**Background**

Small warehouses and workshops load and unload at benches, truck beds and mezzanines without a forklift at every place. They need a stationary hydraulic double scissor lift table that raises pallets and work, never people. It runs indoors, in dry, dusty rooms at 5 to 40 °C. We expect to sell 300 a year.

**Goals**

- Take two 1200 × 1000 mm pallets side by side, together 1000 kg, evenly spread.
- Deck at most 450 mm high when closed and at least 2100 mm when raised.
- Full lift with rated load in 55 s or less. Lowering never faster than 150 mm/s.
- Pallets are rolled on over either end of the deck at any height, so up to 400 kg may bear on an end edge.
- 40 lifts a day, 250 days a year, for ten years.
- No permanent set under 1500 kg.
- A mechanic can work under the raised, empty deck with the hydraulics off.

**Constraints**

- The base stands wholly on a concrete pad of 2050 × 1000 mm. Four M12 anchors are set in the pad, 1760 mm apart lengthwise and 600 mm across.
- Supply is 110 V, 60 Hz, single phase, through a NEMA 5-15 plug. A rated lift may draw no more than 15 A.
- Only the cord and the hand control may lie outside the table's outline.
- Mass at most 700 kg. The table is delivered closed and slung from above.
- Safety follows EN 1570-1, including its 30 mm gap between arms that pass each other.
- Works cost: aim for 2,400 US dollars.

The maker is a general builder of lifting equipment. It has welding, machining, sheet-metal and paint shops, and a test bay. Foundries, forges, plastics moulders, hydraulic and electrical wholesalers, gear cutters, platers and board assemblers supply it.

---

**What the brief asks of the steel**

The deck must rise at least 1.65 m from a base that fits a 2050 mm pad. The hard moment is lift-off, when the arms lie almost flat. The edge load decides how the rollers are held, and the 15 A plug decides the speed.

**1. Stacking everything inside 400 mm**

The deck is 2200 × 1300 mm, which leaves 100 mm beyond the pallets at each end and 50 mm at each side. The arms measure 1700 mm between end pins, so the base is 1850 mm long; it is 900 mm wide. Closed, the heights add up as 40 to the lowest pivot, two stages of 152, 52 to the deck's underside and 4 of sheet: 400 mm. Raised, each stage is 1017 mm and the arms stand at 36.7°.

An arm 100 mm deep with its end pin on the centre line would reach 10 mm below the floor. I set the end pins 23 mm off centre, toward opposite edges. The arm then clears the floor by 13 mm and the track by 5 mm.

**2. Where the cylinders push**

Feet on the base would be simplest. With the same closed positions of the pins, a rise to 2100 mm would take 774 mm of stroke. Pistons, glands and ends add 360 mm, so the cylinder would be 1134 mm long in a space of 1014 mm. I put the feet on the lower outer arms and the rods on the upper inner arms. Both ends move, and 545 mm of stroke gives a rise of 1730 mm.

At lift-off the deck rises 5.88 mm per millimetre of stroke. The load is 1000 kg, 182 kg of platform and half of the 292 kg of scissors and cylinders: 1328 kg × 9.81 × 5.88 = 77 kN.

One central cylinder would bend the 730 mm foot beam with 77 × 0.73 / 4 = 14 kN m. Two cylinders at 210 mm each side of the middle give 38.5 × 0.155 = 6 kN m. I use two.

**3. Bore, rod and pressure**

Two 60 mm bores have 5655 mm², so lift-off takes 136 bar, or an estimated 146 with friction. Relief is set at 170 bar. A 50 mm bore would need 210 bar with friction, and a relief setting in proportion would pass the hoses' 225 bar.

At relief each rod pushes 48 kN. Taken as a 40 mm column over the extended 1559 mm, it buckles at 105 kN; a 30 mm rod would buckle at 33 kN. The barrel wall is 5 mm: 17 × 60 / (2 × 5) = 102 N/mm². A stop tube on each piston meets the gland at full stroke.

**4. Arms that carry the push**

Solid 100 × 25 mm flats would be about as strong in bending, but some 110 kg heavier over eight arms, which uses up the mass limit. I use 100 × 50 mm S355 tube with a 5 mm wall, and 6 mm in the four arms that the cylinders push on.

Each left knee pin sits in a solid eye whose tongue reaches into the lower outer arm, to 80 mm from the pin. The head beam is welded to 20 mm doublers on the inner faces of the upper inner arms. The head lugs have a jaw along the beam's underside, because the rod pins stand ahead of the beam and pull on its lower edge.

The pivots run dry in lined flanged bushes, on 30 mm pins in the scissors and 25 mm pins in the forked ends.

**5. Keeping the deck on its rollers**

Raised, the deck rollers stand 1362 mm from the fixed pivots, and the deck overhangs those pivots by 395 mm. With 400 kg on that edge the rollers lift by (400 × 395 − 182 × 705) × 9.81 / 1362 = 0.21 kN. Their pins therefore have stubs that run over a hold-down rail. Keep strips catch the base rollers too, though at 400 kg the scissors' own weight still holds those down.

The deck is a 4 mm pan on a tube frame. The deck lugs twist the cross tube, so it has a 5 mm wall and gussets to the stringers.

**6. Closed, and held open**

Closed, the deck rests on four posts, so no oil carries it. M16 eye bolts pass through deck and pads into the post caps for slinging, and come out before use. For service, a prop is pegged into each base track behind its roller. Three settings hold the empty deck at about 1950, 1715 and 1425 mm.

**7. The most speed a 15 A plug allows**

A 1.1 cm³ gear pump at 3450 rpm and 91 % yield gives 3.45 l/min, so the rods move at 10.2 mm/s. A lift to 2400 mm would take 64 s, and doing it in 55 s needs 17 % more flow and power. I estimate 14.2 A at lift-off already, so only 6 % is in hand. I keep the plug and end the lift at 2120 mm, after 541 mm of stroke: 541 / 10.2 = 53 s.

Lowering is by gravity through a 5 l/min flow control. It is fastest near the floor: 14.7 mm/s × 5.88 = 86 mm/s. Burst valves at the cylinders shut at 3.6 l/min each if a hose fails.

Motor, manifold, pump and a round tank with 4.8 l of oil stand in line in the base. The cylinders sweep 3.1 l.

**8. Controls**

UP and DOWN are hold-to-run at 24 V, with a latching stop. The foot beam trips a limit switch at 2120 mm. If the lift runs on, the stop tubes end it at 2130 mm, before the beam can strike the switch.

**Making 300 a year**

The cost aim rules out casting patterns and press tools. I use stock sections, plate and bar.

- Base rails, posts, tracks and tubes: S235 and S355, sawn and drilled. This asks for straight cuts and plain mitres.
- Deck, cylinder lugs, pads, keepers and gussets: laser-cut plate, with the deck also folded.
- Arms: sawn tube, milled and drilled. One drawing serves both sides, as the holes pass through both walls.
- Knee eyes: milled from flat bar. Bores are finished after welding, so they line up.
- Pins, rollers, rods, pistons and glands: turned; running pins and rods are also ground.
- Manifold: 6061-T6, milled and drilled for standard cartridges.
- Tank: two spun cups, welded.
- Control box: folded sheet with welded corners.
- Bought: motor, pump, valves, seals, hoses, bushes, fasteners, eye bolts, electrics and hand control.

**Putting it together**

1. Weld the frames, bore and coat them, and press in the bushes.
2. Build the cylinders, and the power unit on its manifold.
3. Fit power unit, control box, limit switch and props into the base.
4. Pin the scissors together beside the base, with cylinders and rollers. The cylinder shaft goes in now too, because the base wall covers it once the stack is down.
5. Lower the stack into the base, slide its stubs under the keep strips and pin it.
6. Couple the hoses with the stack hoisted, then hook on and pin the platform.
7. Fill, bleed, set the valves and the top limit, and test under load. Screw in the eye bolts for delivery.

**Check against the brief**

- Two pallets: met, 2200 × 1300 mm for 2000 × 1200.
- 1000 kg: met by calculation, 146 bar against 170.
- Closed height: met, 400 mm of the 450 allowed, or 462 over the eye bolts, which come out before use.
- Raised height: met, 2120 mm at the limit switch against 2100.
- Lift in 55 s: not shown. The 53 s to 2120 mm rest on an estimated pump yield of 91 %, and under 88 % the lift is too slow. A pump that keeps 88 % at working pressure has to be confirmed before release, and the lift timed under load.
- Lowering: met under the flow control, 86 mm/s at the fastest point against 150. Met by calculation if a hose fails near the floor: burst valves that shut at 6 l/min each would let the deck reach 35.4 mm/s × 5.88 = 208 mm/s, so these shut at 3.6 l/min, for 208 × 3.6 / 6 = 125 mm/s. The flow control sends 2.5 l/min through each; the shutting flow and false closing have to be tested.
- 400 kg on an end edge: the deck is held down, by the rails for a load at one end and by the pinned deck lugs for one at the other; strength to be tested.
- 100,000 lifts: to be tested. I estimate 40 N/mm² in the head lugs' seams against 90 allowed. The cross tube's 136 N/mm², given below, is more than that, so the fatigue of its seams has to be worked out before release, and its wall made thicker if they fail.
- 1500 kg without set: to be tested. The cross tube has an estimated 136 N/mm² with the rated load on a centred pallet, so 136 × 1.5 = 204 with 1500 kg, against a yield of 235.
- Work under the deck: met by the props. At the lowest setting each takes 8 kN, which gives a 12 mm peg at most 71 N/mm² of shear; even S235 yields only at 235 / √3 = 136.
- Pad and anchors: met, 1850 × 900 mm on 2050 × 1000, with 14 mm holes on 1760 × 600.
- 15 A: to be tested, 14.2 A estimated. The start surge needs a 20 A motor-rated circuit of its own, and the table's thermal breaker does not clear short circuits, so that circuit's breaker must. The buyer has still to be asked whether each place of use has one.
- Inside the outline: met, the 1850 × 900 mm base holds the power unit and control box, and lies under the deck, 53 mm in at the nearer end.
- Mass: met as drawn. The parts add up to about 592 kg with oil, against 700. They must be added up again with the wider arm planes and the trip frame, and the first table must be weighed.
- Slinging: met by calculation. On a stiff table two eye bolts may carry it all, 592 / 2 = 296 kg each, or 350 kg at the 700 kg limit, toward which the changes below add weight. M10 ones hold 250 kg each, so these are M16, for 630 kg. In the 10 mm post caps 350 kg puts 350 × 9.81 / (π × 16 × 10 / 2) = 14 N/mm² of shear on the thread. The ratings hold for vertical pulls, so the table is slung only from a spreader frame with its hooks 1772 × 420 mm apart, which the maker lends with each delivery.
- Dust and temperature: to be tested.
- EN 1570-1: **missed**. The arms pass at 10 mm, and there is no trip frame. A 30 mm gap would put the arm planes 80 mm apart instead of 60, with a third more twist from each pin. The planes must go to 80 mm, with arms, pins and beams worked out anew for that twist, and a trip frame under the deck's edge must stop the lowering; the place of use can't be relied on to keep hands away. The trip frame's hanging, switches and cable have to be worked out too. The model that follows has neither the wider planes nor the trip frame, and both hold up its release.
- Cost: not costed. Parts and hours have to be priced against the 2,400 dollars before release. Stock sections, laser plate, one arm drawing for both sides and standard cartridges serve it.

design.py (build123d, millimetres) builds the pieces and their assembly, and ends with product, the parts list, where each made piece names the folder of its shop programs. Its other words: bodies: what moves as one, the first standing still; joins: how the copies of a body hold; joints: a tree, each at 0 in the pose drawn; stops: copies that meet at the end of a range; loops: pins that close a linkage; followers: pushed along until they touch; order: each copy with the way it comes from, and how far; show: about six seconds of the product at work; beside: lies by the product; carries: the load of its use; yearly: how many are made in a year; spec: the ratings, loads, sizes and flows of such a product; drives: what moves each axis; tools: tool points with their payload; harnesses: wires and cables with their ends, holds and runs, cut to length; fills: oil, gas, sand, potting or vacuum in a vessel, not drawn. Part 1 of 4:

FILE: design.py
"""Stationary hydraulic double scissor lift table, 1000 kg, drawn closed."""

import math
from itertools import accumulate

from build123d import *


SIDES = (-1, 1)  # front, rear
UP = (Align.CENTER, Align.CENTER, Align.MIN)
DOWN = (Align.CENTER, Align.CENTER, Align.MAX)
G18, G14, G38, UNF34 = (9.73, 0.907), (13.16, 1.337), (16.66, 1.337), (19.05, 1.588)  # major diameter, pitch
PORT_DEPTH = 13  # G1/4, ISO 1179
COARSE = {3: 0.5, 4: 0.7, 5: 0.8, 6: 1, 8: 1.25, 10: 1.5, 16: 2, 20: 2.5}  # pitches, ISO 261
WELD_PLAY = 0.1  # comes off what is slipped into a hole and welded there
WELD_VENT = 4  # in each tube that is welded shut

# Ratings
CAPACITY_KG, MOTOR_W, MOTOR_RPM = 1000, 2200, 3450
PUMP_CM3, PUMP_YIELD = 1.1, 0.91  # the largest pump that lifts the rated load within the plug's 15 A
RELIEF_BAR = 170  # off the posts, with friction, the rated load takes 146 bar and a test load of 110 % takes 157

# Base
BASE_L, BASE_W = 1850, 900
RAIL, RAIL_T = 80, 8  # rolled angles are drawn without their radii
ANCHOR_D, ANCHOR_Y, ANCHOR_IN = 14, 300, 45  # for M12 anchors
FLAT_W, FLAT_T, FLAT_L, FLAT_X = 100, 10, BASE_W - 2 * RAIL, (-615, -322)
RAIL_SCREW, PLATE_BOLT = 4, 8  # threads for cable clips and earth, and for the power unit
FOOT_PLATE = (70, 95)
POST_Y = 210
LEFT_POST, LEFT_POST_X = (40, 40, 3), -873
RIGHT_POST, RIGHT_POST_X = (30, 30, 3), 899
POST_CAP_T, POST_CAP_SET = 10, 1
PROP, PROP_BEVEL, PROP_IN = (110, 60, 25), 20, 48  # the service props lie so far in from a side rail's heel
PEG_D, PEG_L, PEG_OUT, PEG_IN, PEG_PITCH, PEG_HOLE = 12, 24, 7, 28, 70, 13
PROP_ROW_X, PROP_HEIGHTS, PROP_X = 640, 3, (-795, -655)  # the row of holes in each track, and where the props are stowed
KEEP_STRIP, KEEP_STRIP_X, KEEP_PLAY = (470, 10, 20), 638, 1  # over the stubs of the base rollers' pins

# Platform
CLOSED_H, RAISED_H = 400, 2130
DECK_L, DECK_W, DECK_T, DECK_R, SKIRT = 2200, 1300, 4, 4, 66
DECK_X = -122
DECK_UNDER = CLOSED_H - DECK_T
CORNER_GAP = 0.4  # the pan's corners are welded shut, and drawn as folded
FRAME_TUBE = (40, 60, 3)  # wide, high, wall
CROSS_TUBE = (*FRAME_TUBE[:2], 5)  # the deck lugs twist it, so its wall is thicker
STRINGER, STRINGER_Y = (40, 40, 4), 275
GUSSET_L, GUSSET_T, GUSSET_H, GUSSET_FLAT, GUSSET_TIP, GUSSET_TOE = 160, 20, CROSS_TUBE[1] - STRINGER[1], 60, 5, 4
MIDDLE_RIB, MIDDLE_RIB_X = (50, 40, 3), (-138, 465)
CROSS_TUBE_X, OVERHANG_RIB_Y = -947, 230
TRACK_L, TRACK_W, TRACK_T = 560, 70, 20
HOLD_RAIL, HOLD_RAIL_T, HOLD_RAIL_L, HOLD_RAIL_AT = 30, 5, 480, (632, 265)
PAD_W, PAD_T, PAD_CORNER = 70, 10, 6
EYE_THREAD, EYE_SHANK, EYE_COLLAR, EYE_RING, EYE_STOCK = 16, 28, 34, 62, 14  # GB 825
EYE_HOLE = 22  # clear in deck and pad: the eye bolts clamp the deck to the posts for slinging, and are taken out before use
HANG_HOLE, HANG_HOLE_AT = 12, (100 - DECK_L / 2, 0)  # for the coating hook
POST_L = DECK_UNDER - PAD_T - POST_CAP_T - RAIL_T
END_TUBE_L = DECK_W - 2 * (DECK_T + DECK_R)
END_TUBE_X = [DECK_X + s * (DECK_L / 2 - DECK_T - FRAME_TUBE[0] / 2) for s in SIDES]
SIDE_TUBE_Y = DECK_W / 2 - DECK_T - FRAME_TUBE[0] / 2
SIDE_TUBE_L = END_TUBE_X[1] - END_TUBE_X[0] - FRAME_TUBE[0]
CROSS_TUBE_L = 2 * SIDE_TUBE_Y - FRAME_TUBE[0]
STRINGER_L = END_TUBE_X[1] - CROSS_TUBE_X - FRAME_TUBE[0]
OVERHANG_RIB_L = CROSS_TUBE_X - END_TUBE_X[0] - FRAME_TUBE[0]
MIDDLE_RIB_L = 2 * STRINGER_Y - STRINGER[0]
PAD_ENDS = (CROSS_TUBE_X + FRAME_TUBE[0] / 2 - LEFT_POST_X, END_TUBE_X[1] - FRAME_TUBE[0] / 2 - RIGHT_POST_X)  # from its hole

# Scissors. A place on an arm is (u, v) from its middle pin: u toward the high end, v toward the top edge.
ARM_L, ARM_H, ARM_W = 1700, 100, 50  # length between the end pins
ARM_T, DRIVEN_ARM_T = 5, 6  # the four arms that the cylinders push on have the thicker wall
BOSS_D, NOSE_ANGLE = 54, 45
END_V = ARM_H / 2 - BOSS_D / 2
END_U = math.sqrt((ARM_L / 2) ** 2 - END_V**2)
LOW_END, MIDDLE, HIGH_END = (-END_U, -END_V), (0, 0), (END_U, END_V)
CAP_T, CAP_W, CAP_FROM, CAP_TO = 4, 44, 14.3, 76
NOSE_TRIM = 14  # leaves a weld groove between boss and edge wall
TONGUE_L, TONGUE_TOP, TONGUE_ROOT, TONGUE_PLAY, KNEE_BEVEL = 80, 11, 9.5, 0.5, 4  # of the knee eyes, from their pin
TONGUE_W, TONGUE_DROP = ARM_W - 2 * DRIVEN_ARM_T - TONGUE_PLAY, END_V + ARM_H / 2 - DRIVEN_ARM_T - TONGUE_PLAY
INNER_Y, OUTER_Y = 330, 390
INNER_SPAN, OUTER_SPAN, ARM_FACE = 2 * INNER_Y - ARM_W, 2 * OUTER_Y - ARM_W, OUTER_Y + ARM_W / 2
ROLLER_D, ROLLER_W, HUB_W = 64, 33, 35  # rollers and fixed lugs sit inside the arms' forked ends
FORK_SLOT, FORK_DEPTH, FORK_CORNER = 40, 12, 8  # the opening in the edge wall, from the pin
PIVOT_X, PIVOT_Z = -827, RAIL_T + ROLLER_D / 2
PIVOT_DROP = TRACK_T + ROLLER_D / 2  # of the upper pins, under the deck
STAGE = (DECK_UNDER - PIVOT_DROP - PIVOT_Z) / 2
TOP_STAGE = STAGE + (RAISED_H - CLOSED_H) / 2
PIN_D, AXLE_D, PIN_PLAY, END_PLAY = 30, 25, 0.04, 0.5
BUSH = (PIN_D, 34, 26, 42, 2)  # bore, seat, length, flange, wall
FORK_BUSH = (AXLE_D, 28, 16.5, 35, 1.5)
PIN_GROOVE, AXLE_GROOVE = (28.6, 1.6), (23.9, 1.3)  # DIN 471
BUSHED_HALF = ARM_W / 2 + BUSH[4]
PIN_BOSS_L = ARM_FACE - INNER_Y - BUSHED_HALF - END_PLAY
LUG_T, LUG_R, LUG_HOLE = 12, 30, 30.2
PIVOT_LUG_R, DECK_LUG_SLANT = 25, 12
DECK_LUG_BACK = CROSS_TUBE_X + FRAME_TUBE[0] / 2 - PIVOT_X
SET_SCREW, SET_SCREW_L = 6, 8
HEAD_LOCK = 60  # angle of the set screws that keep the clevis pins from turning
LUG_Y = BUSHED_HALF + END_PLAY + LUG_T / 2
CLEVIS_L, CLEVIS_CLIP = 90, LUG_Y + LUG_T / 2 + 0.3
KEEPER_T, KEEPER_R, KEEPER_TIP, KEEPER_REACH, KEEPER_BOLT = 6, 25, 16, 42, 10
INSERT_D, INSERT_THREAD_L = 18, 16
LOCK_WASHER = (18.1, 10.2, 2.2)  # DIN 127 B, pressed flat
KEEPER_TURN = 15  # at the high end of the lower outer arms
PIN_TAIL = KEEPER_T + 2
PIVOT_CLIP = ARM_FACE - INNER_Y + BUSHED_HALF + 1.3  # from the outer arm's face
PIVOT_PIN_L = 120
FORK_PIN_END, FORK_CLIP = ARM_W / 2 + 4.5, ARM_W / 2 + 0.6  # from the arm's middle
FORK_HEAD_D, FORK_HEAD_T, FORK_HEAD_FLAT = 30, 4, 13  # the flat, from the axis
PIN_STOP, PIN_STOP_PLAY = (20, 8), 0.3
FORK_GROOVES = (-FORK_CLIP - AXLE_GROOVE[1], ARM_W / 2 - AXLE_GROOVE[1])  # for the circlip, and the grinding relief under the head
STUB_D, STUB_END = 20, 50  # on the rollers' pins
SHAFT_AT, SLEEVE_D, SHAFT_TENON = (-672, -18), 40, 20
SHAFT_KEEPER_R, SHAFT_KEEPER_REACH, SHAFT_KEEPER_TURN = 17, 36, 200
FOOT_BEAM, FOOT_BEAM_AT = (120, 80, 8), (-770, -3)  # underside and wall
FOOT_LUG_R, FOOT_LUG_TAIL = 28, 10
HEAD_BEAM, HEAD_BEAM_AT = (200, 100, 6), (-509, 25)  # width and wall
DOUBLER_T, DOUBLER_LAND, DOUBLER_KNEE, DOUBLER_TIP = 20, 5, (-330, -285), (-45, 20)  # inside the upper inner arms
DOUBLER_SLOT, DOUBLER_SLOT_V = (140, 50), 10
HEAD_BEAM_L = INNER_SPAN - 2 * DOUBLER_T
ROD_PIN_AT, HEAD_LUG_HEEL = (-300, 87), -550
JAW_L, JAW_ROOT, JAW_TIP, JAW_CHIN, JAW_PLAY = 60, 20, 12, 15, 0.8  # of each head lug, under the beam; the play takes the tube's tolerance
CENTRE_TUBE, CENTRE_TUBE_AT = (80, 60, 4), (75, -8)
TOP_TUBE, TOP_TUBE_AT = (80, 40, 4), (720, -18)
TIE_BAR_D, TIE_BAR_AT = 20, (775, 16)
TAB_W, TAB_T, TAB_U, TEE_V = 36, 5, 46, 44
TEE_SHOULDER, TEE_RUN, TEE_BRANCH = 16, 26, 44

# Cylinders, along z from the foot pin
CYLINDER_Y, BORE, BARREL_D, ROD_D = 210, 60, 70, 40
CHROME, SEAT_LEAD = 0.02, 1
FOOT_BACK, FOOT_CHAMFER, FOOT_FLATS, FOOT_TOP, FOOT_SPIGOT = 30, 16, 33, 80, 26
NUT_POCKET = (37, 28)  # in the foot; on the posts the piston stands 5 off the spigot, and leaves 25 cm3 unswept
PORT_Z, PORT_SEAT, PORT_SPOT, FOOT_PASSAGE = 50, 32, 24, (10, 60)
BARREL_TOP, GLAND_THREAD, GLAND_THREAD_L = 836, (64, 1.5), 22
GLAND_L, GLAND_FLANGE, PISTON_L, SPIGOT_D, NUT_THREAD, NUT_THREAD_L = 70, 6, 60, 24, 20, 28
STOP_TUBE_D, STOP_TUBE_BORE, STOP_TUBE_L = 50, ROD_D + 0.5, 50  # on the piston
BARREL_RELIEF, GLAND_RELIEF = (64.4, 4), (61.6, 3)  # DIN 76
SPANNER_HOLE, SPANNER_HOLES = (4, 4), [(0, s * 29, GLAND_FLANGE) for s in SIDES]
EYE_REACH, EYE_SPIGOT = 50, 15
VENT_THREAD, VENT_Z = 5, BARREL_TOP - GLAND_L - 6
SEAL_SECTION, SEAL_H, GUIDE_T, GUIDE_W = 5, 7, 1.5, 15
PISTON_SEAL_Z, PISTON_GUIDE_Z, SPIGOT_RING_Z = 8, 28, 40  # from the piston's underside
GLAND_GUIDE_Z, GLAND_SEAL_Z, GLAND_RING_Z, WIPER_Z = -58, -28, -42, -1  # from the barrel's end
WIPER_MOUTH = ROD_D + 5.5  # ISO 6195 A: open on the air side, so that the lip stands out
PISTON_GROOVES = [(PISTON_SEAL_Z, (BORE - 2 * SEAL_SECTION, SEAL_H + 1)), (PISTON_GUIDE_Z, (BORE - 2 * GUIDE_T, GUIDE_W + 0.2))]  # start, (diameter, width)
GLAND_GROOVES = [(GLAND_GUIDE_Z, (ROD_D + 2 * GUIDE_T, GUIDE_W + 0.2)), (GLAND_SEAL_Z, (ROD_D + 2 * SEAL_SECTION, SEAL_H + 1)), (WIPER_Z, (ROD_D + 8, 5))]
GLAND_RING_GROOVE, SPIGOT_GROOVE = (GLAND_RING_Z - 2, (55, 4)), (SPIGOT_RING_Z - PISTON_L - 1.4, (21, 2.8))  # ISO 3601

# Power unit. A place on the manifold is (a, b) from the motor's axis: a to the rear, b up.
UNIT_Z = 110
PLATE_X, PLATE_Y, PLATE_T = (-627, -308), (-174, 174), 6
PLATE_TOP = FLAT_T + PLATE_T
PLATE_BOLTS = [(x, y) for x in FLAT_X for y in (PLATE_Y[0] + 14, PLATE_Y[1] - 14)]
BLOCK_X, BLOCK_T, BLOCK_HALF, BLOCK_FOOT = -308, 52, 65, UNIT_Z - PLATE_TOP  # x of the tank face
BLOCK_SCREWS, BLOCK_SCREW_HOLE, BLOCK_SCREW_SINK = [(-32, s * 25) for s in SIDES], 9, 18
NECK_D, NECK_WALL, NECK_L, NECK_SPIGOT, NECK_RING_X = 120, 3, 33, 18, 10
NECK_GROOVE = (NECK_RING_X - 2, (115, 4))  # ISO 3601
VALVE_X, OUTLET_X = -16, -36  # the two planes of drillings
GALLERY_D, MAIN_D, CROSS_D, BLOCK_BORE, TANK_WAY = 6, 8, 8.5, 25, (5, NECK_SPIGOT - VALVE_X)
RELIEF_B, CHECK_B, LOWERING_B, CROSS_B, RETURN_B = 18, -18, -60, -39, -14
PUMP_PORT_A, SIDE_PORT_A, OUTLET_A = -27, 48, 42
PLUG_THREAD, PLUG_DEPTH, PLUG_SEAT, PLUG_SINK = (10, 1), 9.5, 15, 4
BELL_L, BELL_D, BELL_BORE, BELL_FLANGE, BELL_CIRCLE, BELL_PILOT = 58, 126, 50, 12, 74, 58
BELL_RIB, BELL_FLUTE = 54, 14  # the ribs' width, and the radius of the flutes between them
BELL_BOLT_HOLE, BELL_SCREW_HOLE, BELL_SINK = 9, 6.6, (11, 10)
MOTOR_FLANGE, MOTOR_SPIGOT, MOTOR_CIRCLE, MOTOR_SHAFT, MOTOR_SHAFT_L, MOTOR_KEY = 140, 95, 115, 24, 50, 8  # IEC 90 B14
MOTOR_D, MOTOR_L, COWL_L = 174, 283, 70
MOTOR_X = BLOCK_X - BLOCK_T - BELL_L
CAPACITOR_BOX, CAPACITOR_BOX_AT = (50, 100, 150), (113, 30, -85)
COUPLING_D, COUPLING_HUB, COUPLING_NOSE, COUPLING_L, COUPLING_GAP = 42, 49, 22, 108, 10
KEYWAY_L, KEYWAY_TOP, KEYWAY_RECESS, TANG_SLOT = 35, 15.3, (31, 5), 11
PUMP_L, PUMP_W, PUMP_H, PUMP_DROP, PUMP_PILOT, TANG = 76, 72, 86, 11, 32, 5
PUMP_BOLTS, PILOT_L = [(14, 22), (-14, -44)], 6
PILOT_GROOVE, PORT_RECESS = (-PILOT_L / 2 - 1.4, (29, 2.8)), (13, 1.5)  # ISO 3601
SUCTION_REACH, STRAINER_D, STRAINER_H, STRAINER_B = 74, 44, 10, -91
SUCTION_RING, SUCTION_SEAT, SUCTION_PORT, SUCTION_BORE = (14, 2.5), (18, 3), 16, 10  # the pump's inlet, a G3/8 O-ring boss
SUCTION_STUD, SUCTION_NECK, SUCTION_NUT = 13, (-4, 6), (22, 7)  # thread to each side of the pump's face; the neck's start and length; flats and height
RETURN_PIPE, RETURN_REACH, RETURN_DROP, RETURN_SLANT = (11, 8), 192, 64, 15  # it ends under the lowest oil level
TANK_D, TANK_L, TANK_WALL, TANK_KNUCKLE = 196, 190, 2, 8
TANK_LAP, TANK_FLARE, TANK_PLAY = 6, 6, 0.2  # the girth seam
NECK_INSET, DRAIN_ANGLE = 5, 130  # the drain lies low at the rear, so many degrees from the top
DIPSTICK_L, DIPSTICK_MARKS = 175, (120, 130)  # full and low, read with the table on its props in their first holes
TANK_X = BLOCK_X + NECK_L
TANK_FLANGE_T, TANK_EARS = 4, [(-54, 54), (54, 54), (0, -77)]
TANK_PORTS, TANK_BOSS_D, TANK_BOSS_HOLE, TANK_BOSS_H, TANK_BOSS_SPIGOT = (35, 155), 26, 22, 12, 4
TANK_HOLES = [(TANK_PORTS[0], 0), (TANK_PORTS[1], 0), (TANK_PORTS[1], DRAIN_ANGLE)]  # filler, dipstick, drain
ELBOW_RISE, ELBOW_REACH, BURST_L, HOSE_END_L, HOSE_GRIP, HOSE_D = 40, 26, 22, 46, 9, 12
BURST_STUD, BURST_COLLAR = 12, (22, 3)
BONDED_RING, BONDED_BORE, BONDED_LIP = (20.57, 16.2, 2.03), 13.74, 0.3  # bonded seal G1/4, under each burst valve

# Control box, from the middle of its floor's rear edge
BOX_X, BOX_Y, BOX_L, BOX_D, BOX_H, BOX_T, BOX_LIP = -491, -90, 228, 86, 132, 1.5, 18
GASKET, GASKET_WINDOW = (BOX_L, BOX_H + 3, 1), (BOX_L - 2 * BOX_LIP, BOX_H - 17, 3)  # long, high, corner
GASKET_T, GASKET_GAP, SEAM_GAP = 3, 2, 0.2  # the gasket free and fitted, and the corner seams before welding
BOX_DEEP = BOX_D - BOX_T - GASKET_GAP  # without its cover
COVER_H, COVER_FLANGE = GASKET[1] + 4 * BOX_T, 10
BOX_SCREW, BOX_SCREWS = 5, [(s * 85, -62) for s in SIDES]
BOX_FOOT = (20, 60, 10)
BOX_FOOT_TAP = (0, BOX_SCREWS[0][1] + BOX_D / 2, BOX_FOOT[2])
COVER_SCREWS = [(s * (BOX_L / 2 - 11), z) for s in SIDES for z in (45, 115)]
GLAND_Y, MAINS_GLAND_Z, MOTOR_GLAND_Z, PENDANT_GLAND_Z, VALVE_GLAND_Z, LIMIT_GLAND_Z = -48, 108, 67, 26, 108, 78
STUD_HOLE, STANDOFF_HOLE, CLINCH_HOLE, FLOOR_HOLE, COVER_HOLE, GLAND_PLAY = 4, 4.2, 5.4, 6, 5, 0.3
DIN_X, DIN_L, DIN_Z, DIN_H = -40, 104, 66, 7.5
END_STOP_W, BREAKER_W, CONTACTOR_W, FUSE_W, TERMINAL_W = 5.2, 17.8, 36, 8.2, 6.2
DEVICE_H, FUSE_H, TERMINAL_H = 85, 58, 48
TRANSFORMER_AT, TRANSFORMER_HOLES, BOBBIN = (60, 35), 78, (44, 40, 57)
BOARD_AT, BOARD_L, BOARD_W, BOARD_T, BOARD_R, STANDOFF = (62, 100), 76, 50, 1.6, 2, 8
BOARD_HOLE, BOARD_HOLES, FUSE_PEG, FUSE_PEG_AT = 3.4, (68, 42), 2.7, (-2, -18)
EARTH_STUDS, FLOOR_STUD, COVER_STUD = [(-86, 90), (-86, 41)], (32, -69), (81, 111)  # the last two take the cover's earth lead
TIE_MOUNT, TIE_MOUNT_AT = (19, 19, 4.5), (-35, -67, BOX_T)

# Limit switch and cords
SWITCH_AT = (459, 335, 30)  # between its screws; the foot beam trips it when the deck is 10 under the top
SWITCH_W, SWITCH_H, SWITCH_TAIL, SWITCH_GLAND, SWITCH_HOLES = 31, 30, 55, 20, 20  # EN 50047
LEVER_AT, LEVER_L, LEVER_OUT, LEVER_ROLL, LEVER_SWING = 21, 26, 40, 18, 70
BRACKET, BRACKET_T, BRACKET_SLOT = (BASE_W / 2 - RAIL - SWITCH_AT[1], 47, 45), 3, (30, 4.5)  # foot, height, length; the slots set the top height
CONTROL_CABLE_D = 6.4
CLIP_X, CLIP_Y, CLIP_T, CLIP_REACH = (-200, 263), 405, 1.2, 11
FLAT_CLIP_X, FLAT_CLIP_Y = -293, (195, 315)
PENDANT_AT, PENDANT_L, PENDANT_W, PENDANT_H, PENDANT_SPLIT = (-1475, -95), 150, 60, 50, 26
PENDANT_TOP, PENDANT_SKIRT, PENDANT_GRIP = PENDANT_H - 3, 14, 84
BUTTON_X, BUTTON_D, STOP_X, STOP_STEM, SLEEVE_L = (-31, 1), 22, 31, 16, 70
CORD_D, CORD_L, HANK_REACH, HANK_BEND = 10, 4900, 155, 37
TIE_AT, TIE_D, TIE_W, TIE_T = (-1443, -238), 40, 4, 1
PLUG_AT, PLUG_TILT, PLUG_L = (-1629, -230, 48), 32, 46


# Linkage


def span(stage):
    """Distance from the fixed pivots to the rollers when one stage is so high."""
    return math.sqrt(ARM_L**2 - stage**2)


def arm_frames(stage):
    """Places of the lower inner, upper inner, lower outer and upper outer arms."""
    tilt = Rot(0, -math.degrees(math.asin(stage / ARM_L) - math.atan2(END_V, END_U)), 0)
    return [Pos(PIVOT_X + span(stage) / 2, 0, PIVOT_Z + k * stage) * Rot(0, 0, turn) * tilt for turn in (0, 180) for k in (0.5, 1.5)]


def spot(frame, at, y=0):
    """The point (u, v) of an arm, at y."""
    point = (frame * Pos(at[0], 0, at[1])).position
    return Vector(point.X, y, point.Z)


def polar(at, reach, angle):
    return at[0] + reach * math.cos(math.radians(angle)), at[1] + reach * math.sin(math.radians(angle))


def cylinder_line(stage):
    """From the cylinders' foot pin to their rod pin."""
    _, upper_inner, lower_outer, _ = arm_frames(stage)
    return spot(upper_inner, ROD_PIN_AT) - spot(lower_outer, SHAFT_AT)


LOWER_INNER, UPPER_INNER, LOWER_OUTER, UPPER_OUTER = arm_frames(STAGE)
CLOSED_L = cylinder_line(STAGE).length
STROKE = cylinder_line(TOP_STAGE).length - CLOSED_L
ROLLER_TRAVEL = span(STAGE) - span(TOP_STAGE)
SWING = math.degrees(math.asin(TOP_STAGE / ARM_L) - math.asin(STAGE / ARM_L))
PISTON_TOP = BARREL_TOP - GLAND_L - STOP_TUBE_L - STROKE
ROD_L = CLOSED_L - EYE_REACH - PISTON_TOP


# Shapes that several pieces share


def tube_section(wide, high, wall):
    with BuildSketch() as section:
        RectangleRounded(wide, high, 2 * wall)
        RectangleRounded(wide - 2 * wall, high - 2 * wall, wall, mode=Mode.SUBTRACT)
    return section.sketch


def box_tube(size, length):
    """A sawn hollow section along y."""
    with BuildPart() as tube:
        extrude(Plane.XZ * tube_section(*size), amount=length / 2, both=True)
    return tube.part


def vented_tube(size, length):
    """The same, with a vent in the middle of its underside."""
    _, high, wall = size
    with BuildPart() as tube:
        add(box_tube(size, length))
        with Locations((0, 0, -high / 2)):
            Hole(WELD_VENT / 2, 2 * wall)
    return tube.part


def angle_bar(leg, wall, length):
    """Along x, with its heel on the axis and its legs toward +y and +z."""
    with BuildPart() as bar:
        with BuildSketch(Plane.YZ):
            Polygon((0, 0), (leg, 0), (leg, wall), (wall, wall), (wall, leg), (0, leg), align=None)
        extrude(amount=length / 2, both=True)
    return bar.part


def turned(*profile):
    """The outline (r, z), turned about z."""
    with BuildPart() as piece:
        with BuildSketch(Plane.XZ):
            Polygon(*profile, align=None)
        revolve(axis=Axis.Z)
    return piece.part


def ring(outside, bore, length, edge=0.0):
    with BuildPart() as piece:
        Cylinder(outside / 2, length, align=UP)
        Cylinder(bore / 2, length, align=UP, mode=Mode.SUBTRACT)
        if edge:
            chamfer(piece.edges().filter_by(GeomType.CIRCLE), edge)
    return piece.part


def drilling(at, along, *steps):
    """The room of a stepped hole (diameter, depth), which ends in the drill's point."""
    profile, depth = [(0, 0)], 0
    for d, to in steps:
        profile += [(d / 2, depth), (d / 2, to)]
        depth = to
    return Plane(at, z_dir=along) * turned(*profile, (0, depth + 0.3 * steps[-1][0]))


def tap_drill(d, pitch=None):
    """The stock drill for a thread."""
    size = d - (pitch or COARSE[d])
    return round(size + 0.001, 1) if size < 13 else round(2 * size - 0.2) / 2


def blind_thread(size, depth):
    """Two steps of a drilling: the thread (diameter, pitch), and the core hole under the tap."""
    return (size[0], depth), (tap_drill(*size), depth + math.ceil(2 * size[1]))


def hexagon(flats, start, high):
    with BuildPart() as piece:
        with BuildSketch(Plane.XY.offset(start)):
            RegularPolygon(flats / 2, 6, major_radius=False)
        extrude(amount=high)
    return piece.part


def tangent(point, centre, radius, side):
    """Where a line from the point touches the circle."""
    du, dv = point[0] - centre[0], point[1] - centre[1]
    return polar(centre, radius, math.degrees(math.atan2(dv, du) + side * math.acos(radius / math.hypot(du, dv))))


def lug(radius, *corners, lock=None):
    """A plate round a pin on the y axis; its other corners (x, z) run anticlockwise."""
    with BuildPart() as plate:
        with BuildSketch(Plane.XZ):
            with BuildLine():
                first, last = tangent(corners[0], (0, 0), radius, -1), tangent(corners[-1], (0, 0), radius, 1)
                Polyline(first, *corners, last)
                TangentArc(last, first, tangent=Vector(last) - Vector(corners[-1]))
            make_face()
            Circle(LUG_HOLE / 2, mode=Mode.SUBTRACT)
        extrude(amount=LUG_T / 2, both=True)
        if lock:
            Cylinder(SET_SCREW / 2, radius + 1, rotation=(0, 90 - lock, 0), align=UP, mode=Mode.SUBTRACT)
    return plate.part


def groove(r, start, size):
    """The four corners of a groove (diameter, width) in a turned outline."""
    return [(r, start), (size[0] / 2, start), (size[0] / 2, start + size[1]), (r, start + size[1])]


# Base

ANCHORS = [(s * ANCHOR_Y, ANCHOR_IN, RAIL_T) for s in SIDES]
PEGS = [(s * PEG_PITCH / 2, PEG_IN - PROP_IN, 0) for s in SIDES]
PEG_SEAT = [(PEG_D, PEG_L - PEG_OUT), (PEG_D - 0.3, PEG_L - PEG_OUT + 1)]  # reamed, drilled
PROP_ROW = [PROP_ROW_X + k * PEG_PITCH for k in range(PROP_HEIGHTS + 1)]
FRONT_PEG_HOLES = [(x, PEG_IN, RAIL_T) for x in (*PROP_ROW, *[stowed + peg[0] for stowed in PROP_X for peg in PEGS])]
REAR_PEG_HOLES = [(-x, PEG_IN, RAIL_T) for x in PROP_ROW]
CLIP_TAPS = [(-x, BASE_W / 2 - CLIP_Y - CLIP_REACH, RAIL_T) for x in CLIP_X]
FLAT_TAPS = [(0, y, FLAT_T) for _, y in PLATE_BOLTS[:2]]
FLAT_CLIP_TAPS = [(FLAT_CLIP_X + CLIP_REACH - FLAT_X[1], y, FLAT_T) for y in FLAT_CLIP_Y]


def base_rail(length):
    """Mitred at both ends."""
    with BuildPart() as rail:
        add(angle_bar(RAIL, RAIL_T, length))
        for s in SIDES:
            split(bisect_by=Plane((s * length / 2, 0, 0), z_dir=(-s, -1, 0)))
    return rail.part


def make_front_rail():
    with BuildPart() as rail:
        add(base_rail(BASE_L))
        with Locations(*FRONT_PEG_HOLES):
            Hole(PEG_HOLE / 2)
    return rail.part


def make_rear_rail():
    with BuildPart() as rail:
        add(base_rail(BASE_L))
        with Locations(*REAR_PEG_HOLES):
            Hole(PEG_HOLE / 2)
        with Locations(*CLIP_TAPS):
            Hole(RAIL_SCREW / 2, RAIL_T)
    return rail.part


def make_end_rail():
    with BuildPart() as rail:
        add(base_rail(BASE_W))
        with Locations(*ANCHORS):
            Hole(ANCHOR_D / 2)
    return rail.part


def make_cross_flat():
    with BuildPart() as flat:
        Box(FLAT_W, FLAT_L, FLAT_T, align=UP)
        with Locations(*FLAT_TAPS):
            Hole(PLATE_BOLT / 2)
        with Locations(*FLAT_CLIP_TAPS):
            Hole(RAIL_SCREW / 2)
    return flat.part


def make_foot_plate():
    with BuildPart() as plate:
        Box(*FOOT_PLATE, RAIL_T, align=UP)
    return plate.part


def make_left_post():
    return box_tube(LEFT_POST, POST_L)


def make_right_post():
    return box_tube(RIGHT_POST, POST_L)


def post_cap(wide, deep, wall):
    """Set back for a corner weld, and tapped for the eye bolt."""
    with BuildPart() as cap:
        with BuildSketch():
            RectangleRounded(wide - 2 * POST_CAP_SET, deep - 2 * POST_CAP_SET, 2 * wall - POST_CAP_SET)
            Circle(EYE_THREAD / 2, mode=Mode.SUBTRACT)
        extrude(amount=POST_CAP_T)
    return cap.part


def make_left_post_cap():
    return post_cap(*LEFT_POST)


def make_right_post_cap():
    return post_cap(*RIGHT_POST)


def make_keep_strip():
    """Welded inside a side rail, it keeps the base roller down when a load crosses the overhang."""
    with BuildPart() as strip:
        Box(*KEEP_STRIP, align=UP)
    return strip.part


def make_service_prop():
    """A chock that is pegged into a track behind the roller, and holds the empty table up. The roller presses it down by its bevel; bevelled at both ends, it suits either track."""
    long, wide, high = PROP
    with BuildPart() as prop:
        with BuildSketch(Plane.XZ):
            Trapezoid(long, high, 90 - PROP_BEVEL, align=(Align.CENTER, Align.MIN))
        extrude(amount=wide / 2, both=True)
        for at in PEGS:
            add(drilling(at, (0, 0, 1), *PEG_SEAT), mode=Mode.SUBTRACT)
    return prop.part


def pivot_block(*corners):
    """A bar with these corners (x, z) and a seat for two bushes on the y axis."""
    with BuildPart() as block:
        with BuildSketch(Plane.XZ):
            Polygon(*corners, align=None)
            Circle(FORK_BUSH[1] / 2, mode=Mode.SUBTRACT)
        extrude(amount=HUB_W / 2, both=True)
        chamfer(block.edges().filter_by(GeomType.CIRCLE), SEAT_LEAD)
    return block.part


def make_base_lug():
    foot = RAIL_T - PIVOT_Z
    return pivot_block((-PIVOT_LUG_R, foot), (PIVOT_LUG_R, foot), (PIVOT_LUG_R, PIVOT_LUG_R), (-PIVOT_LUG_R, PIVOT_LUG_R))


# Platform


def make_deck():
    """A pan folded from one sheet, its top on z = 0; the long skirts lap the short ones."""
    fold = DECK_T + DECK_R
    with BuildPart() as deck:
        for plane, across, along, lap in ((Plane.YZ, DECK_W, DECK_L, 0), (Plane.XZ, DECK_L, DECK_W, DECK_T + CORNER_GAP)):
            with BuildSketch(plane):
                RectangleRounded(across, 2 * SKIRT, fold, align=(Align.CENTER, Align.MAX))
                with Locations((0, -SKIRT)):
                    RectangleRounded(across - 2 * DECK_T, 2 * (SKIRT - DECK_T), DECK_R, mode=Mode.SUBTRACT)
                    Rectangle(across, SKIRT, align=(Align.CENTER, Align.MAX), mode=Mode.SUBTRACT)
            extrude(amount=along / 2 - fold, both=True)
            with BuildSketch(plane):
                with Locations(*[(s * (across - DECK_T) / 2, -SKIRT) for s in SIDES]):
                    Rectangle(DECK_T, SKIRT - fold, align=(Align.CENTER, Align.MIN))
            extrude(amount=along / 2 - lap, both=True)
        with Locations(*[(x - DECK_X, s * POST_Y) for x in (LEFT_POST_X, RIGHT_POST_X) for s in SIDES]):
            Hole(EYE_HOLE / 2)
        with Locations(HANG_HOLE_AT):
            Hole(HANG_HOLE / 2)
    return deck.part


def make_side_tube():
    return vented_tube(FRAME_TUBE, SIDE_TUBE_L)


def make_end_tube():
    return box_tube(FRAME_TUBE, END_TUBE_L)


def make_cross_tube():
    return vented_tube(CROSS_TUBE, CROSS_TUBE_L)


def make_overhang_rib():
    return vented_tube(FRAME_TUBE, OVERHANG_RIB_L)


def make_stringer():
    return vented_tube(STRINGER, STRINGER_L)


def make_stringer_gusset():
    """Brings a stringer's end to the cross tube's depth, so that the deck lug's moment passes from flange to flange. Its toe is coped to the tube's corner."""
    wide, high, wall = CROSS_TUBE
    with BuildPart() as gusset:
        with BuildSketch(Plane.XZ):
            Polygon((-GUSSET_TOE, 0), (-GUSSET_TOE, -GUSSET_H), (GUSSET_FLAT, -GUSSET_H), (GUSSET_L, -GUSSET_TIP), (GUSSET_L, 0), align=None)
            with Locations((0, -GUSSET_H)):
                RectangleRounded(wide, high, 2 * wall, align=(Align.MAX, Align.MIN), mode=Mode.SUBTRACT)
        extrude(amount=GUSSET_T / 2, both=True)
    return gusset.part


def make_middle_rib():
    return vented_tube(MIDDLE_RIB, MIDDLE_RIB_L)


def make_track():
    with BuildPart() as track:
        Box(TRACK_L, TRACK_W, TRACK_T, align=DOWN)
    return track.part


def make_hold_down_rail():
    """Angle along x; its lip lies under the stub of a roller's pin, so that a load on the overhang can't tip the deck off its rollers."""
    return angle_bar(HOLD_RAIL, HOLD_RAIL_T, HOLD_RAIL_L)


def make_deck_lug():
    """Reaches back to the cross tube."""
    underside = [(x, -PIVOT_LUG_R - x * math.tan(math.radians(DECK_LUG_SLANT))) for x in (DECK_LUG_BACK, PIVOT_LUG_R)]
    return pivot_block(*underside, (PIVOT_LUG_R, PIVOT_DROP), (DECK_LUG_BACK, PIVOT_DROP))


def make_rest_pad():
    """Leads a post's load into a corner of the underframe. The eye bolt's hole is on the z axis, and placed so that one plate suits all four corners."""
    with BuildPart() as pad:
        with BuildSketch() as outline:
            with Locations((PAD_ENDS[0], MIDDLE_RIB_L / 2 - POST_Y)):
                Rectangle(PAD_ENDS[1] - PAD_ENDS[0], PAD_W, align=(Align.MIN, Align.MAX))
            chamfer(outline.vertices(), PAD_CORNER)
        extrude(amount=PAD_T / 2, both=True)
        Hole(EYE_HOLE / 2)
    return pad.part


def make_eye_bolt():
    """Its collar bears on z = 0."""
    r, collar = EYE_THREAD / 2, EYE_COLLAR / 2
    with BuildPart() as bolt:
        add(turned((0, -EYE_SHANK), (r - 1, -EYE_SHANK), (r, 1 - EYE_SHANK), (r, 0), (collar, 0), (collar, 3.5), (3, 8), (0, 8)))
        with Locations(Location((0, 0, EYE_RING / 2), (90, 0, 0))):
            Torus((EYE_RING - EYE_STOCK) / 2, EYE_STOCK / 2)
    return bolt.part


# Scissors


def arm(wall, bolts=(), sleeves=()):
    """Tube along x with slanted ends: a round-nosed fork at -x, and a cope for the knee boss at +x. Holes go through both walls, so it suits either side."""
    with BuildPart() as tube:
        extrude(Plane.YZ * tube_section(ARM_W, ARM_H, wall), amount=END_U + BOSS_D, both=True)
        with BuildSketch(Plane.XY.offset(-ARM_H / 2)):
            with Locations((FORK_SLOT - END_U, 0)):
                RectangleRounded(FORK_SLOT + 2 * BOSS_D, ARM_W - 2 * wall, FORK_CORNER, align=(Align.MAX, Align.CENTER))
        extrude(amount=FORK_DEPTH, mode=Mode.SUBTRACT)
        with BuildSketch(Plane.XZ):
            with BuildLine():
                nose, knee = polar(LOW_END, BOSS_D / 2, 180 - NOSE_ANGLE), polar(HIGH_END, BOSS_D / 2 - CAP_T, -NOSE_ANGLE)
                heel = RadiusArc((-END_U, -ARM_H / 2), nose, BOSS_D / 2) @ 0
                Polyline(nose, polar(nose, ARM_H, 90 - NOSE_ANGLE), polar(knee, ARM_H, 90 - NOSE_ANGLE), polar(knee, -ARM_H, 90 - NOSE_ANGLE), (-END_U, -ARM_H), heel)
            make_face()
        extrude(amount=ARM_W, both=True, mode=Mode.INTERSECT)
        with BuildSketch(Plane.XZ):
            with Locations((END_U - NOSE_TRIM, END_V), (END_U, END_V - 2 * CAP_T)):
                Rectangle(BOSS_D, BOSS_D, align=(Align.MIN, Align.MIN))
            for d, places in ((BOSS_D, (MIDDLE, HIGH_END)), (AXLE_D, [LOW_END]), (INSERT_D, bolts), (SLEEVE_D, sleeves)):
                for place in places:
                    with Locations(place):
                        Circle(d / 2)
        extrude(amount=ARM_W, both=True, mode=Mode.SUBTRACT)
    return tube.part


LOWER_BOLTS = [polar(MIDDLE, KEEPER_REACH, 180), polar(HIGH_END, KEEPER_REACH, 180 + KEEPER_TURN), polar(SHAFT_AT, SHAFT_KEEPER_REACH, SHAFT_KEEPER_TURN)]
KNEE_INSERT = (LOWER_BOLTS[1][0] - END_U, LOWER_BOLTS[1][1] - END_V)  # from the knee pin
UPPER_BOLTS = [polar(MIDDLE, KEEPER_REACH, 180), polar(LOW_END, KEEPER_REACH, 0)]
UPPER_ARM_BOLTS = [(-u, -v) for u, v in UPPER_BOLTS]  # the upper arms are turned end for end, fork up


def make_lower_inner_arm():
    return arm(ARM_T)


def make_upper_inner_arm():
    return arm(DRIVEN_ARM_T)


def make_lower_outer_arm():
    return arm(DRIVEN_ARM_T, LOWER_BOLTS, [SHAFT_AT])


def make_upper_outer_arm():
    return arm(ARM_T, UPPER_ARM_BOLTS)


def make_arm_cap():
    with BuildPart() as cap:
        with BuildSketch() as outline:
            Rectangle(CAP_TO - CAP_FROM, CAP_W, align=(Align.MIN, Align.CENTER))
            fillet(outline.vertices().group_by(Axis.X)[-1], 7)
        extrude(amount=CAP_T)
    return cap.part


def make_bush_boss():
    return ring(BOSS_D - WELD_PLAY, BUSH[1], ARM_W, 1)


def make_pin_boss():
    return ring(BOSS_D - WELD_PLAY, PIN_D, PIN_BOSS_L, 1)


def knee_outline():
    """A knee eye from the side: the round nose, the arm's slanted end, and the tongue."""
    nose = polar(MIDDLE, (BOSS_D - WELD_PLAY) / 2, -NOSE_ANGLE)
    heel = nose[0] - (nose[1] + TONGUE_DROP) * math.tan(math.radians(NOSE_ANGLE))
    with BuildSketch() as outline:
        Circle((BOSS_D - WELD_PLAY) / 2)
        Polygon((0, TONGUE_TOP), (-TONGUE_L, TONGUE_TOP), (-TONGUE_L, -TONGUE_DROP), (heel, -TONGUE_DROP), nose, align=None)
        fillet(outline.vertices().group_by(Axis.Y)[-1].sort_by(Axis.X)[-1], TONGUE_ROOT)
    return outline.sketch


def make_front_knee_eye():
    """Takes the cylinders' pull in solid steel round the pin. Its tongue reaches into the lower outer arm, is welded along cope and slant, and is pinned through by the keeper's insert."""
    r, bore = (BOSS_D - WELD_PLAY) / 2, PIN_D / 2
    with BuildPart() as eye:
        extrude(Plane.XZ * knee_outline(), amount=TONGUE_W / 2, both=True)
        chamfer(eye.edges().filter_by(Axis.X).group_by(Axis.Z)[0], KNEE_BEVEL)
        add(Plane.ZX.offset(ARM_W / 2) * turned((bore, SEAT_LEAD - PIN_BOSS_L), (bore + SEAT_LEAD, -PIN_BOSS_L), (r - 1, -PIN_BOSS_L), (r, 1 - PIN_BOSS_L),
                                                (r, -KNEE_BEVEL), (r - KNEE_BEVEL, 0), (bore + SEAT_LEAD, 0), (bore, -SEAT_LEAD)))
        with BuildSketch(Plane.XZ):
            Circle(bore)
            with Locations(KNEE_INSERT):
                Circle(INSERT_D / 2)
        extrude(amount=PIN_BOSS_L, both=True, mode=Mode.SUBTRACT)
    return eye.part


def make_rear_knee_eye():
    with BuildPart() as eye:
        mirror(make_front_knee_eye(), about=Plane.XZ)
    return eye.part


def make_shaft_sleeve():
    return ring(SLEEVE_D - WELD_PLAY, LUG_HOLE, ARM_W, 0.5)


def make_keeper_insert():
    """Welded in flush with both faces of the arm, it gives the keeper's bolt a full thread."""
    r = (INSERT_D - WELD_PLAY) / 2
    with BuildPart() as insert:
        add(turned((0, 0), (r - 1, 0), (r, 1), (r, ARM_W - 1), (r - 1, ARM_W), (0, ARM_W)))
        add(drilling((0, 0, 0), (0, 0, 1), *blind_thread((KEEPER_BOLT, COARSE[KEEPER_BOLT]), INSERT_THREAD_L)), mode=Mode.SUBTRACT)
    return insert.part


def make_roller():
    return ring(ROLLER_D, FORK_BUSH[1], ROLLER_W, SEAT_LEAD)


def make_foot_beam():
    return vented_tube(FOOT_BEAM, OUTER_SPAN)


def make_head_beam():
    return vented_tube(HEAD_BEAM, HEAD_BEAM_L)


def make_arm_doubler():
    """Welded to an upper inner arm round its edge and in its slot. It takes the head beam's seam all round, and tapers off as the arm's bending does."""
    (u, v), (wide, high, _), (tip, half) = HEAD_BEAM_AT, HEAD_BEAM, DOUBLER_TIP
    heel, top, edge = u - wide / 2 - DOUBLER_LAND, v + high / 2 + DOUBLER_LAND, ARM_H / 2
    with BuildPart() as plate:
        with BuildSketch(Plane.XZ):
            Polygon((heel, -edge), (DOUBLER_KNEE[1], -edge), (tip, -half), (tip, half), (DOUBLER_KNEE[1], edge), (DOUBLER_KNEE[0], top), (heel, top), align=None)
            with Locations((u, DOUBLER_SLOT_V)):
                SlotOverall(*DOUBLER_SLOT, mode=Mode.SUBTRACT)
        extrude(amount=DOUBLER_T / 2, both=True)
    return plate.part


def make_centre_tube():
    return vented_tube(CENTRE_TUBE, INNER_SPAN)


def make_top_tube():
    return vented_tube(TOP_TUBE, INNER_SPAN)


def make_tie_bar():
    with BuildPart() as bar:
        Cylinder(TIE_BAR_D / 2, INNER_SPAN, rotation=(90, 0, 0))
    return bar.part


def make_tee_tab():
    with BuildPart() as tab:
        with BuildSketch(Plane.YZ):
            Circle(TAB_W / 2)
            Rectangle(TAB_W, TEE_V - CENTRE_TUBE_AT[1] - CENTRE_TUBE[1] / 2, align=(Align.CENTER, Align.MAX))
            Circle(7, mode=Mode.SUBTRACT)
        extrude(amount=TAB_T)
    return tab.part


def make_foot_lug():
    """Saddles the foot beam's inner face, and its underside as far as the middle, where the beam's bending stress is least."""
    wide, high, wall = FOOT_BEAM
    face, under = FOOT_BEAM_AT[0] + wide / 2 - SHAFT_AT[0], FOOT_BEAM_AT[1] - high / 2 - SHAFT_AT[1]
    tail = face - wide / 2
    return lug(FOOT_LUG_R, (face, under + high - 2 * wall), (face, under), (tail, under), (tail, under - FOOT_LUG_TAIL), (face, under - FOOT_LUG_TAIL))


def make_head_lug():
    """Saddles the head beam's top and inner face. Its jaw is welded along the underside, which takes the pull that would bend the face's wall."""
    heel, face = HEAD_LUG_HEEL - ROD_PIN_AT[0], HEAD_BEAM_AT[0] + HEAD_BEAM[0] / 2 - ROD_PIN_AT[0]
    top = HEAD_BEAM_AT[1] + HEAD_BEAM[1] / 2 - ROD_PIN_AT[1]
    under = top - HEAD_BEAM[1] - JAW_PLAY
    jaw = [(face, under), (face - JAW_L, under), (face - JAW_L, under - JAW_TIP), (face + JAW_CHIN, under - JAW_ROOT)]
    with BuildPart() as plate:
        add(lug(LUG_R, (heel + LUG_R - top, LUG_R), (heel, top), (face, top), *jaw, lock=HEAD_LOCK))
        fillet(plate.edges().sort_by_distance((face, 0, under))[0], LUG_T / 2)
    return plate.part


def make_pivot_pin():
    """The outer arm's face is on z = 0; the keeper is welded on below it."""
    r, end = (PIN_D - PIN_PLAY) / 2, -PIN_TAIL
    return turned((0, end), (r - 1, end), (r, end + 1), *groove(r, PIVOT_CLIP, PIN_GROOVE), (r, PIVOT_PIN_L - 2), (r - 1, PIVOT_PIN_L), (0, PIVOT_PIN_L))

def make_clevis_pin():
    r, end = (PIN_D - PIN_PLAY) / 2, CLEVIS_L / 2
    return turned((0, -end), (r - 1, -end), (r, 1 - end), *groove(r, -CLEVIS_CLIP - PIN_GROOVE[1], PIN_GROOVE), *groove(r, CLEVIS_CLIP, PIN_GROOVE), (r, end - 1), (r - 1, end), (0, end))


def headed_pin(*end):
    """Slides into a fork by hand, up to its head, whose flat lies toward +y against the pin stop. end: the corners (r, z) beyond the circlip."""
    r, head, seat = (AXLE_D - PIN_PLAY) / 2, FORK_HEAD_D / 2, ARM_W / 2
    grooves = [corner for start in FORK_GROOVES for corner in groove(r, start, AXLE_GROOVE)]
    with BuildPart() as pin:
        add(turned(*end, (r - 1, -FORK_PIN_END), (r, 1 - FORK_PIN_END), *grooves[:-1], (head, seat), (head, seat + FORK_HEAD_T - 0.5), (head - 0.5, seat + FORK_HEAD_T), (0, seat + FORK_HEAD_T)))
        split(bisect_by=Plane.XZ.offset(-FORK_HEAD_FLAT))
    return pin.part


def make_fork_pin():
    return headed_pin((0, -FORK_PIN_END))


def make_hold_down_pin():
    """A roller's pin, whose stub reaches over a hold-down rail or under a keep strip."""
    r = STUB_D / 2
    return headed_pin((0, -STUB_END), (r - 1, -STUB_END), (r, 1 - STUB_END), (r, -FORK_PIN_END))


def make_pin_stop():
    """Welded beside a fork's hole, it makes the pin turn with the arm."""
    with BuildPart() as stop:
        with BuildSketch():
            RectangleRounded(*PIN_STOP, 1)
        extrude(amount=FORK_HEAD_T)
    return stop.part


def make_cylinder_shaft():
    """The keeper sits on the tenon, below z = 0; the taper leaves room for its weld."""
    r, tenon, end = (PIN_D - PIN_PLAY) / 2, SHAFT_TENON / 2, -PIN_TAIL
    return turned((0, end), (tenon - 1, end), (tenon, end + 1), (tenon, 1), (r, 1 + r - tenon), (r, 2 * ARM_FACE - 4), (r - 2, 2 * ARM_FACE), (0, 2 * ARM_FACE))


def keeper(radius, reach, hole):
    """A drop-shaped plate that is welded to a pin and bolted to the arm."""
    flank = math.degrees(math.acos((radius - KEEPER_TIP) / reach))
    with BuildPart() as plate:
        with BuildSketch():
            with BuildLine():
                head = ThreePointArc(polar((0, 0), radius, flank), (-radius, 0), polar((0, 0), radius, -flank))
                tip = ThreePointArc(polar((reach, 0), KEEPER_TIP, -flank), (reach + KEEPER_TIP, 0), polar((reach, 0), KEEPER_TIP, flank))
                Line(head @ 1, tip @ 0)
                Line(tip @ 1, head @ 0)
            make_face()
            Circle(hole / 2, mode=Mode.SUBTRACT)
            with Locations((reach, 0)):
                Circle((KEEPER_BOLT + 1) / 2, mode=Mode.SUBTRACT)
        extrude(amount=KEEPER_T)
    return plate.part


def make_pin_keeper():
    return keeper(KEEPER_R, KEEPER_REACH, LUG_HOLE)


def make_shaft_keeper():
    return keeper(SHAFT_KEEPER_R, SHAFT_KEEPER_REACH, SHAFT_TENON + 0.2)


def make_keeper_lock_washer():
    outside, _, thick = LOCK_WASHER
    with BuildPart() as washer:
        add(ring(*LOCK_WASHER))
        with Locations(Location((outside / 2, 0, thick / 2), (30, 0, 0))):
            Box(outside / 2, 0.5, 4 * thick, mode=Mode.SUBTRACT)
    return washer.part


def flanged_bush(bore, seat, length, flange, wall):
    """ISO 3547, sold oversize and drawn as pressed in; the flange stands on z = 0."""
    end = wall - length
    return turned((bore / 2, end), (seat / 2 - 0.4, end), (seat / 2, end + 1), (seat / 2, 0), (flange / 2, 0), (flange / 2, wall), (bore / 2 + 1, wall), (bore / 2, wall - 1))


def make_pivot_bush():
    return flanged_bush(*BUSH)


def make_fork_bush():
    return flanged_bush(*FORK_BUSH)


def circlip(seat, thick, ear, back):
    """DIN 471, sprung into its groove."""
    inner = seat / 2
    with BuildPart() as clip:
        with BuildSketch():
            with Locations((0, 0.2 * back)):
                Circle(inner + 0.8 * back)
            Rectangle(12.2, inner + ear, align=(Align.CENTER, Align.MAX))
            Circle(inner + ear, mode=Mode.INTERSECT)
            Circle(inner, mode=Mode.SUBTRACT)
            Rectangle(4.2, seat, align=(Align.CENTER, Align.MAX), mode=Mode.SUBTRACT)
            with Locations(*[(s * 4.1, 2.6 - inner - ear) for s in SIDES]):
                Circle(1, mode=Mode.SUBTRACT)
        extrude(amount=thick)
    return clip.part


def make_pin_circlip():
    return circlip(PIN_GROOVE[0], 1.5, 5, 3.5)


def make_axle_circlip():
    return circlip(AXLE_GROOVE[0], 1.2, 4.4, 3)


def make_pin_shim():
    return ring(42, PIN_D, 1)


# Cylinders


def bush_seat():
    """The room of a pair of bushes along y, with a lead-in at each end."""
    r, half = BUSH[1] / 2, ARM_W / 2
    return Plane.XZ * turned((0, -half), (r + SEAT_LEAD, -half), (r, SEAT_LEAD - half), (r, half - SEAT_LEAD), (r + SEAT_LEAD, half), (0, half))


def make_cylinder_foot():
    """Closes the barrel and carries the foot bushes; the G1/4 port faces +y. Its spigot fills the bore round the piston's nut, so that lowering drives the air out."""
    r, spigot, top = BARREL_D / 2, (BORE - WELD_PLAY) / 2, FOOT_TOP + FOOT_SPIGOT
    with BuildPart() as foot:
        add(turned((0, -FOOT_BACK), (r - FOOT_CHAMFER, -FOOT_BACK), (r, FOOT_CHAMFER - FOOT_BACK), (r, FOOT_TOP - 3), (r - 3, FOOT_TOP), (spigot, FOOT_TOP), (spigot, top - 1), (spigot - 1, top), (0, top)))
        with Locations(*[(0, s * (ARM_W + BARREL_D) / 2, FOOT_FLATS) for s in SIDES]):
            Box(BARREL_D, BARREL_D, 2 * BARREL_D, align=DOWN, mode=Mode.SUBTRACT)
        add(bush_seat(), mode=Mode.SUBTRACT)
        add(drilling((0, r, PORT_Z), (0, -1, 0), (PORT_SPOT, r - PORT_SEAT), *blind_thread(G14, r - PORT_SEAT + PORT_DEPTH), (GALLERY_D, r)), mode=Mode.SUBTRACT)
        add(drilling((0, 0, top), (0, 0, -1), NUT_POCKET, FOOT_PASSAGE), mode=Mode.SUBTRACT)
    return foot.part


def make_barrel():
    """Behind the thread's relief a long taper leads the seals into the bore."""
    r, bore, thread, root = BARREL_D / 2, BORE / 2, GLAND_THREAD[0] / 2, (GLAND_THREAD[0] - GLAND_THREAD[1]) / 2
    relief, start = BARREL_RELIEF[0] / 2, BARREL_TOP - GLAND_THREAD_L
    floor = start - BARREL_RELIEF[1]
    with BuildPart() as barrel:
        add(turned((bore, FOOT_TOP), (r - 3, FOOT_TOP), (r, FOOT_TOP + 3), (r, BARREL_TOP), (thread + 0.3, BARREL_TOP), (thread, BARREL_TOP - 0.3), (thread, start), (relief, start), (relief, floor),
                   (root, floor), (bore, floor - 5)))
        with Locations(Location((0, r, VENT_Z), (-90, 0, 0))):
            Hole(VENT_THREAD / 2, r)
    return barrel.part
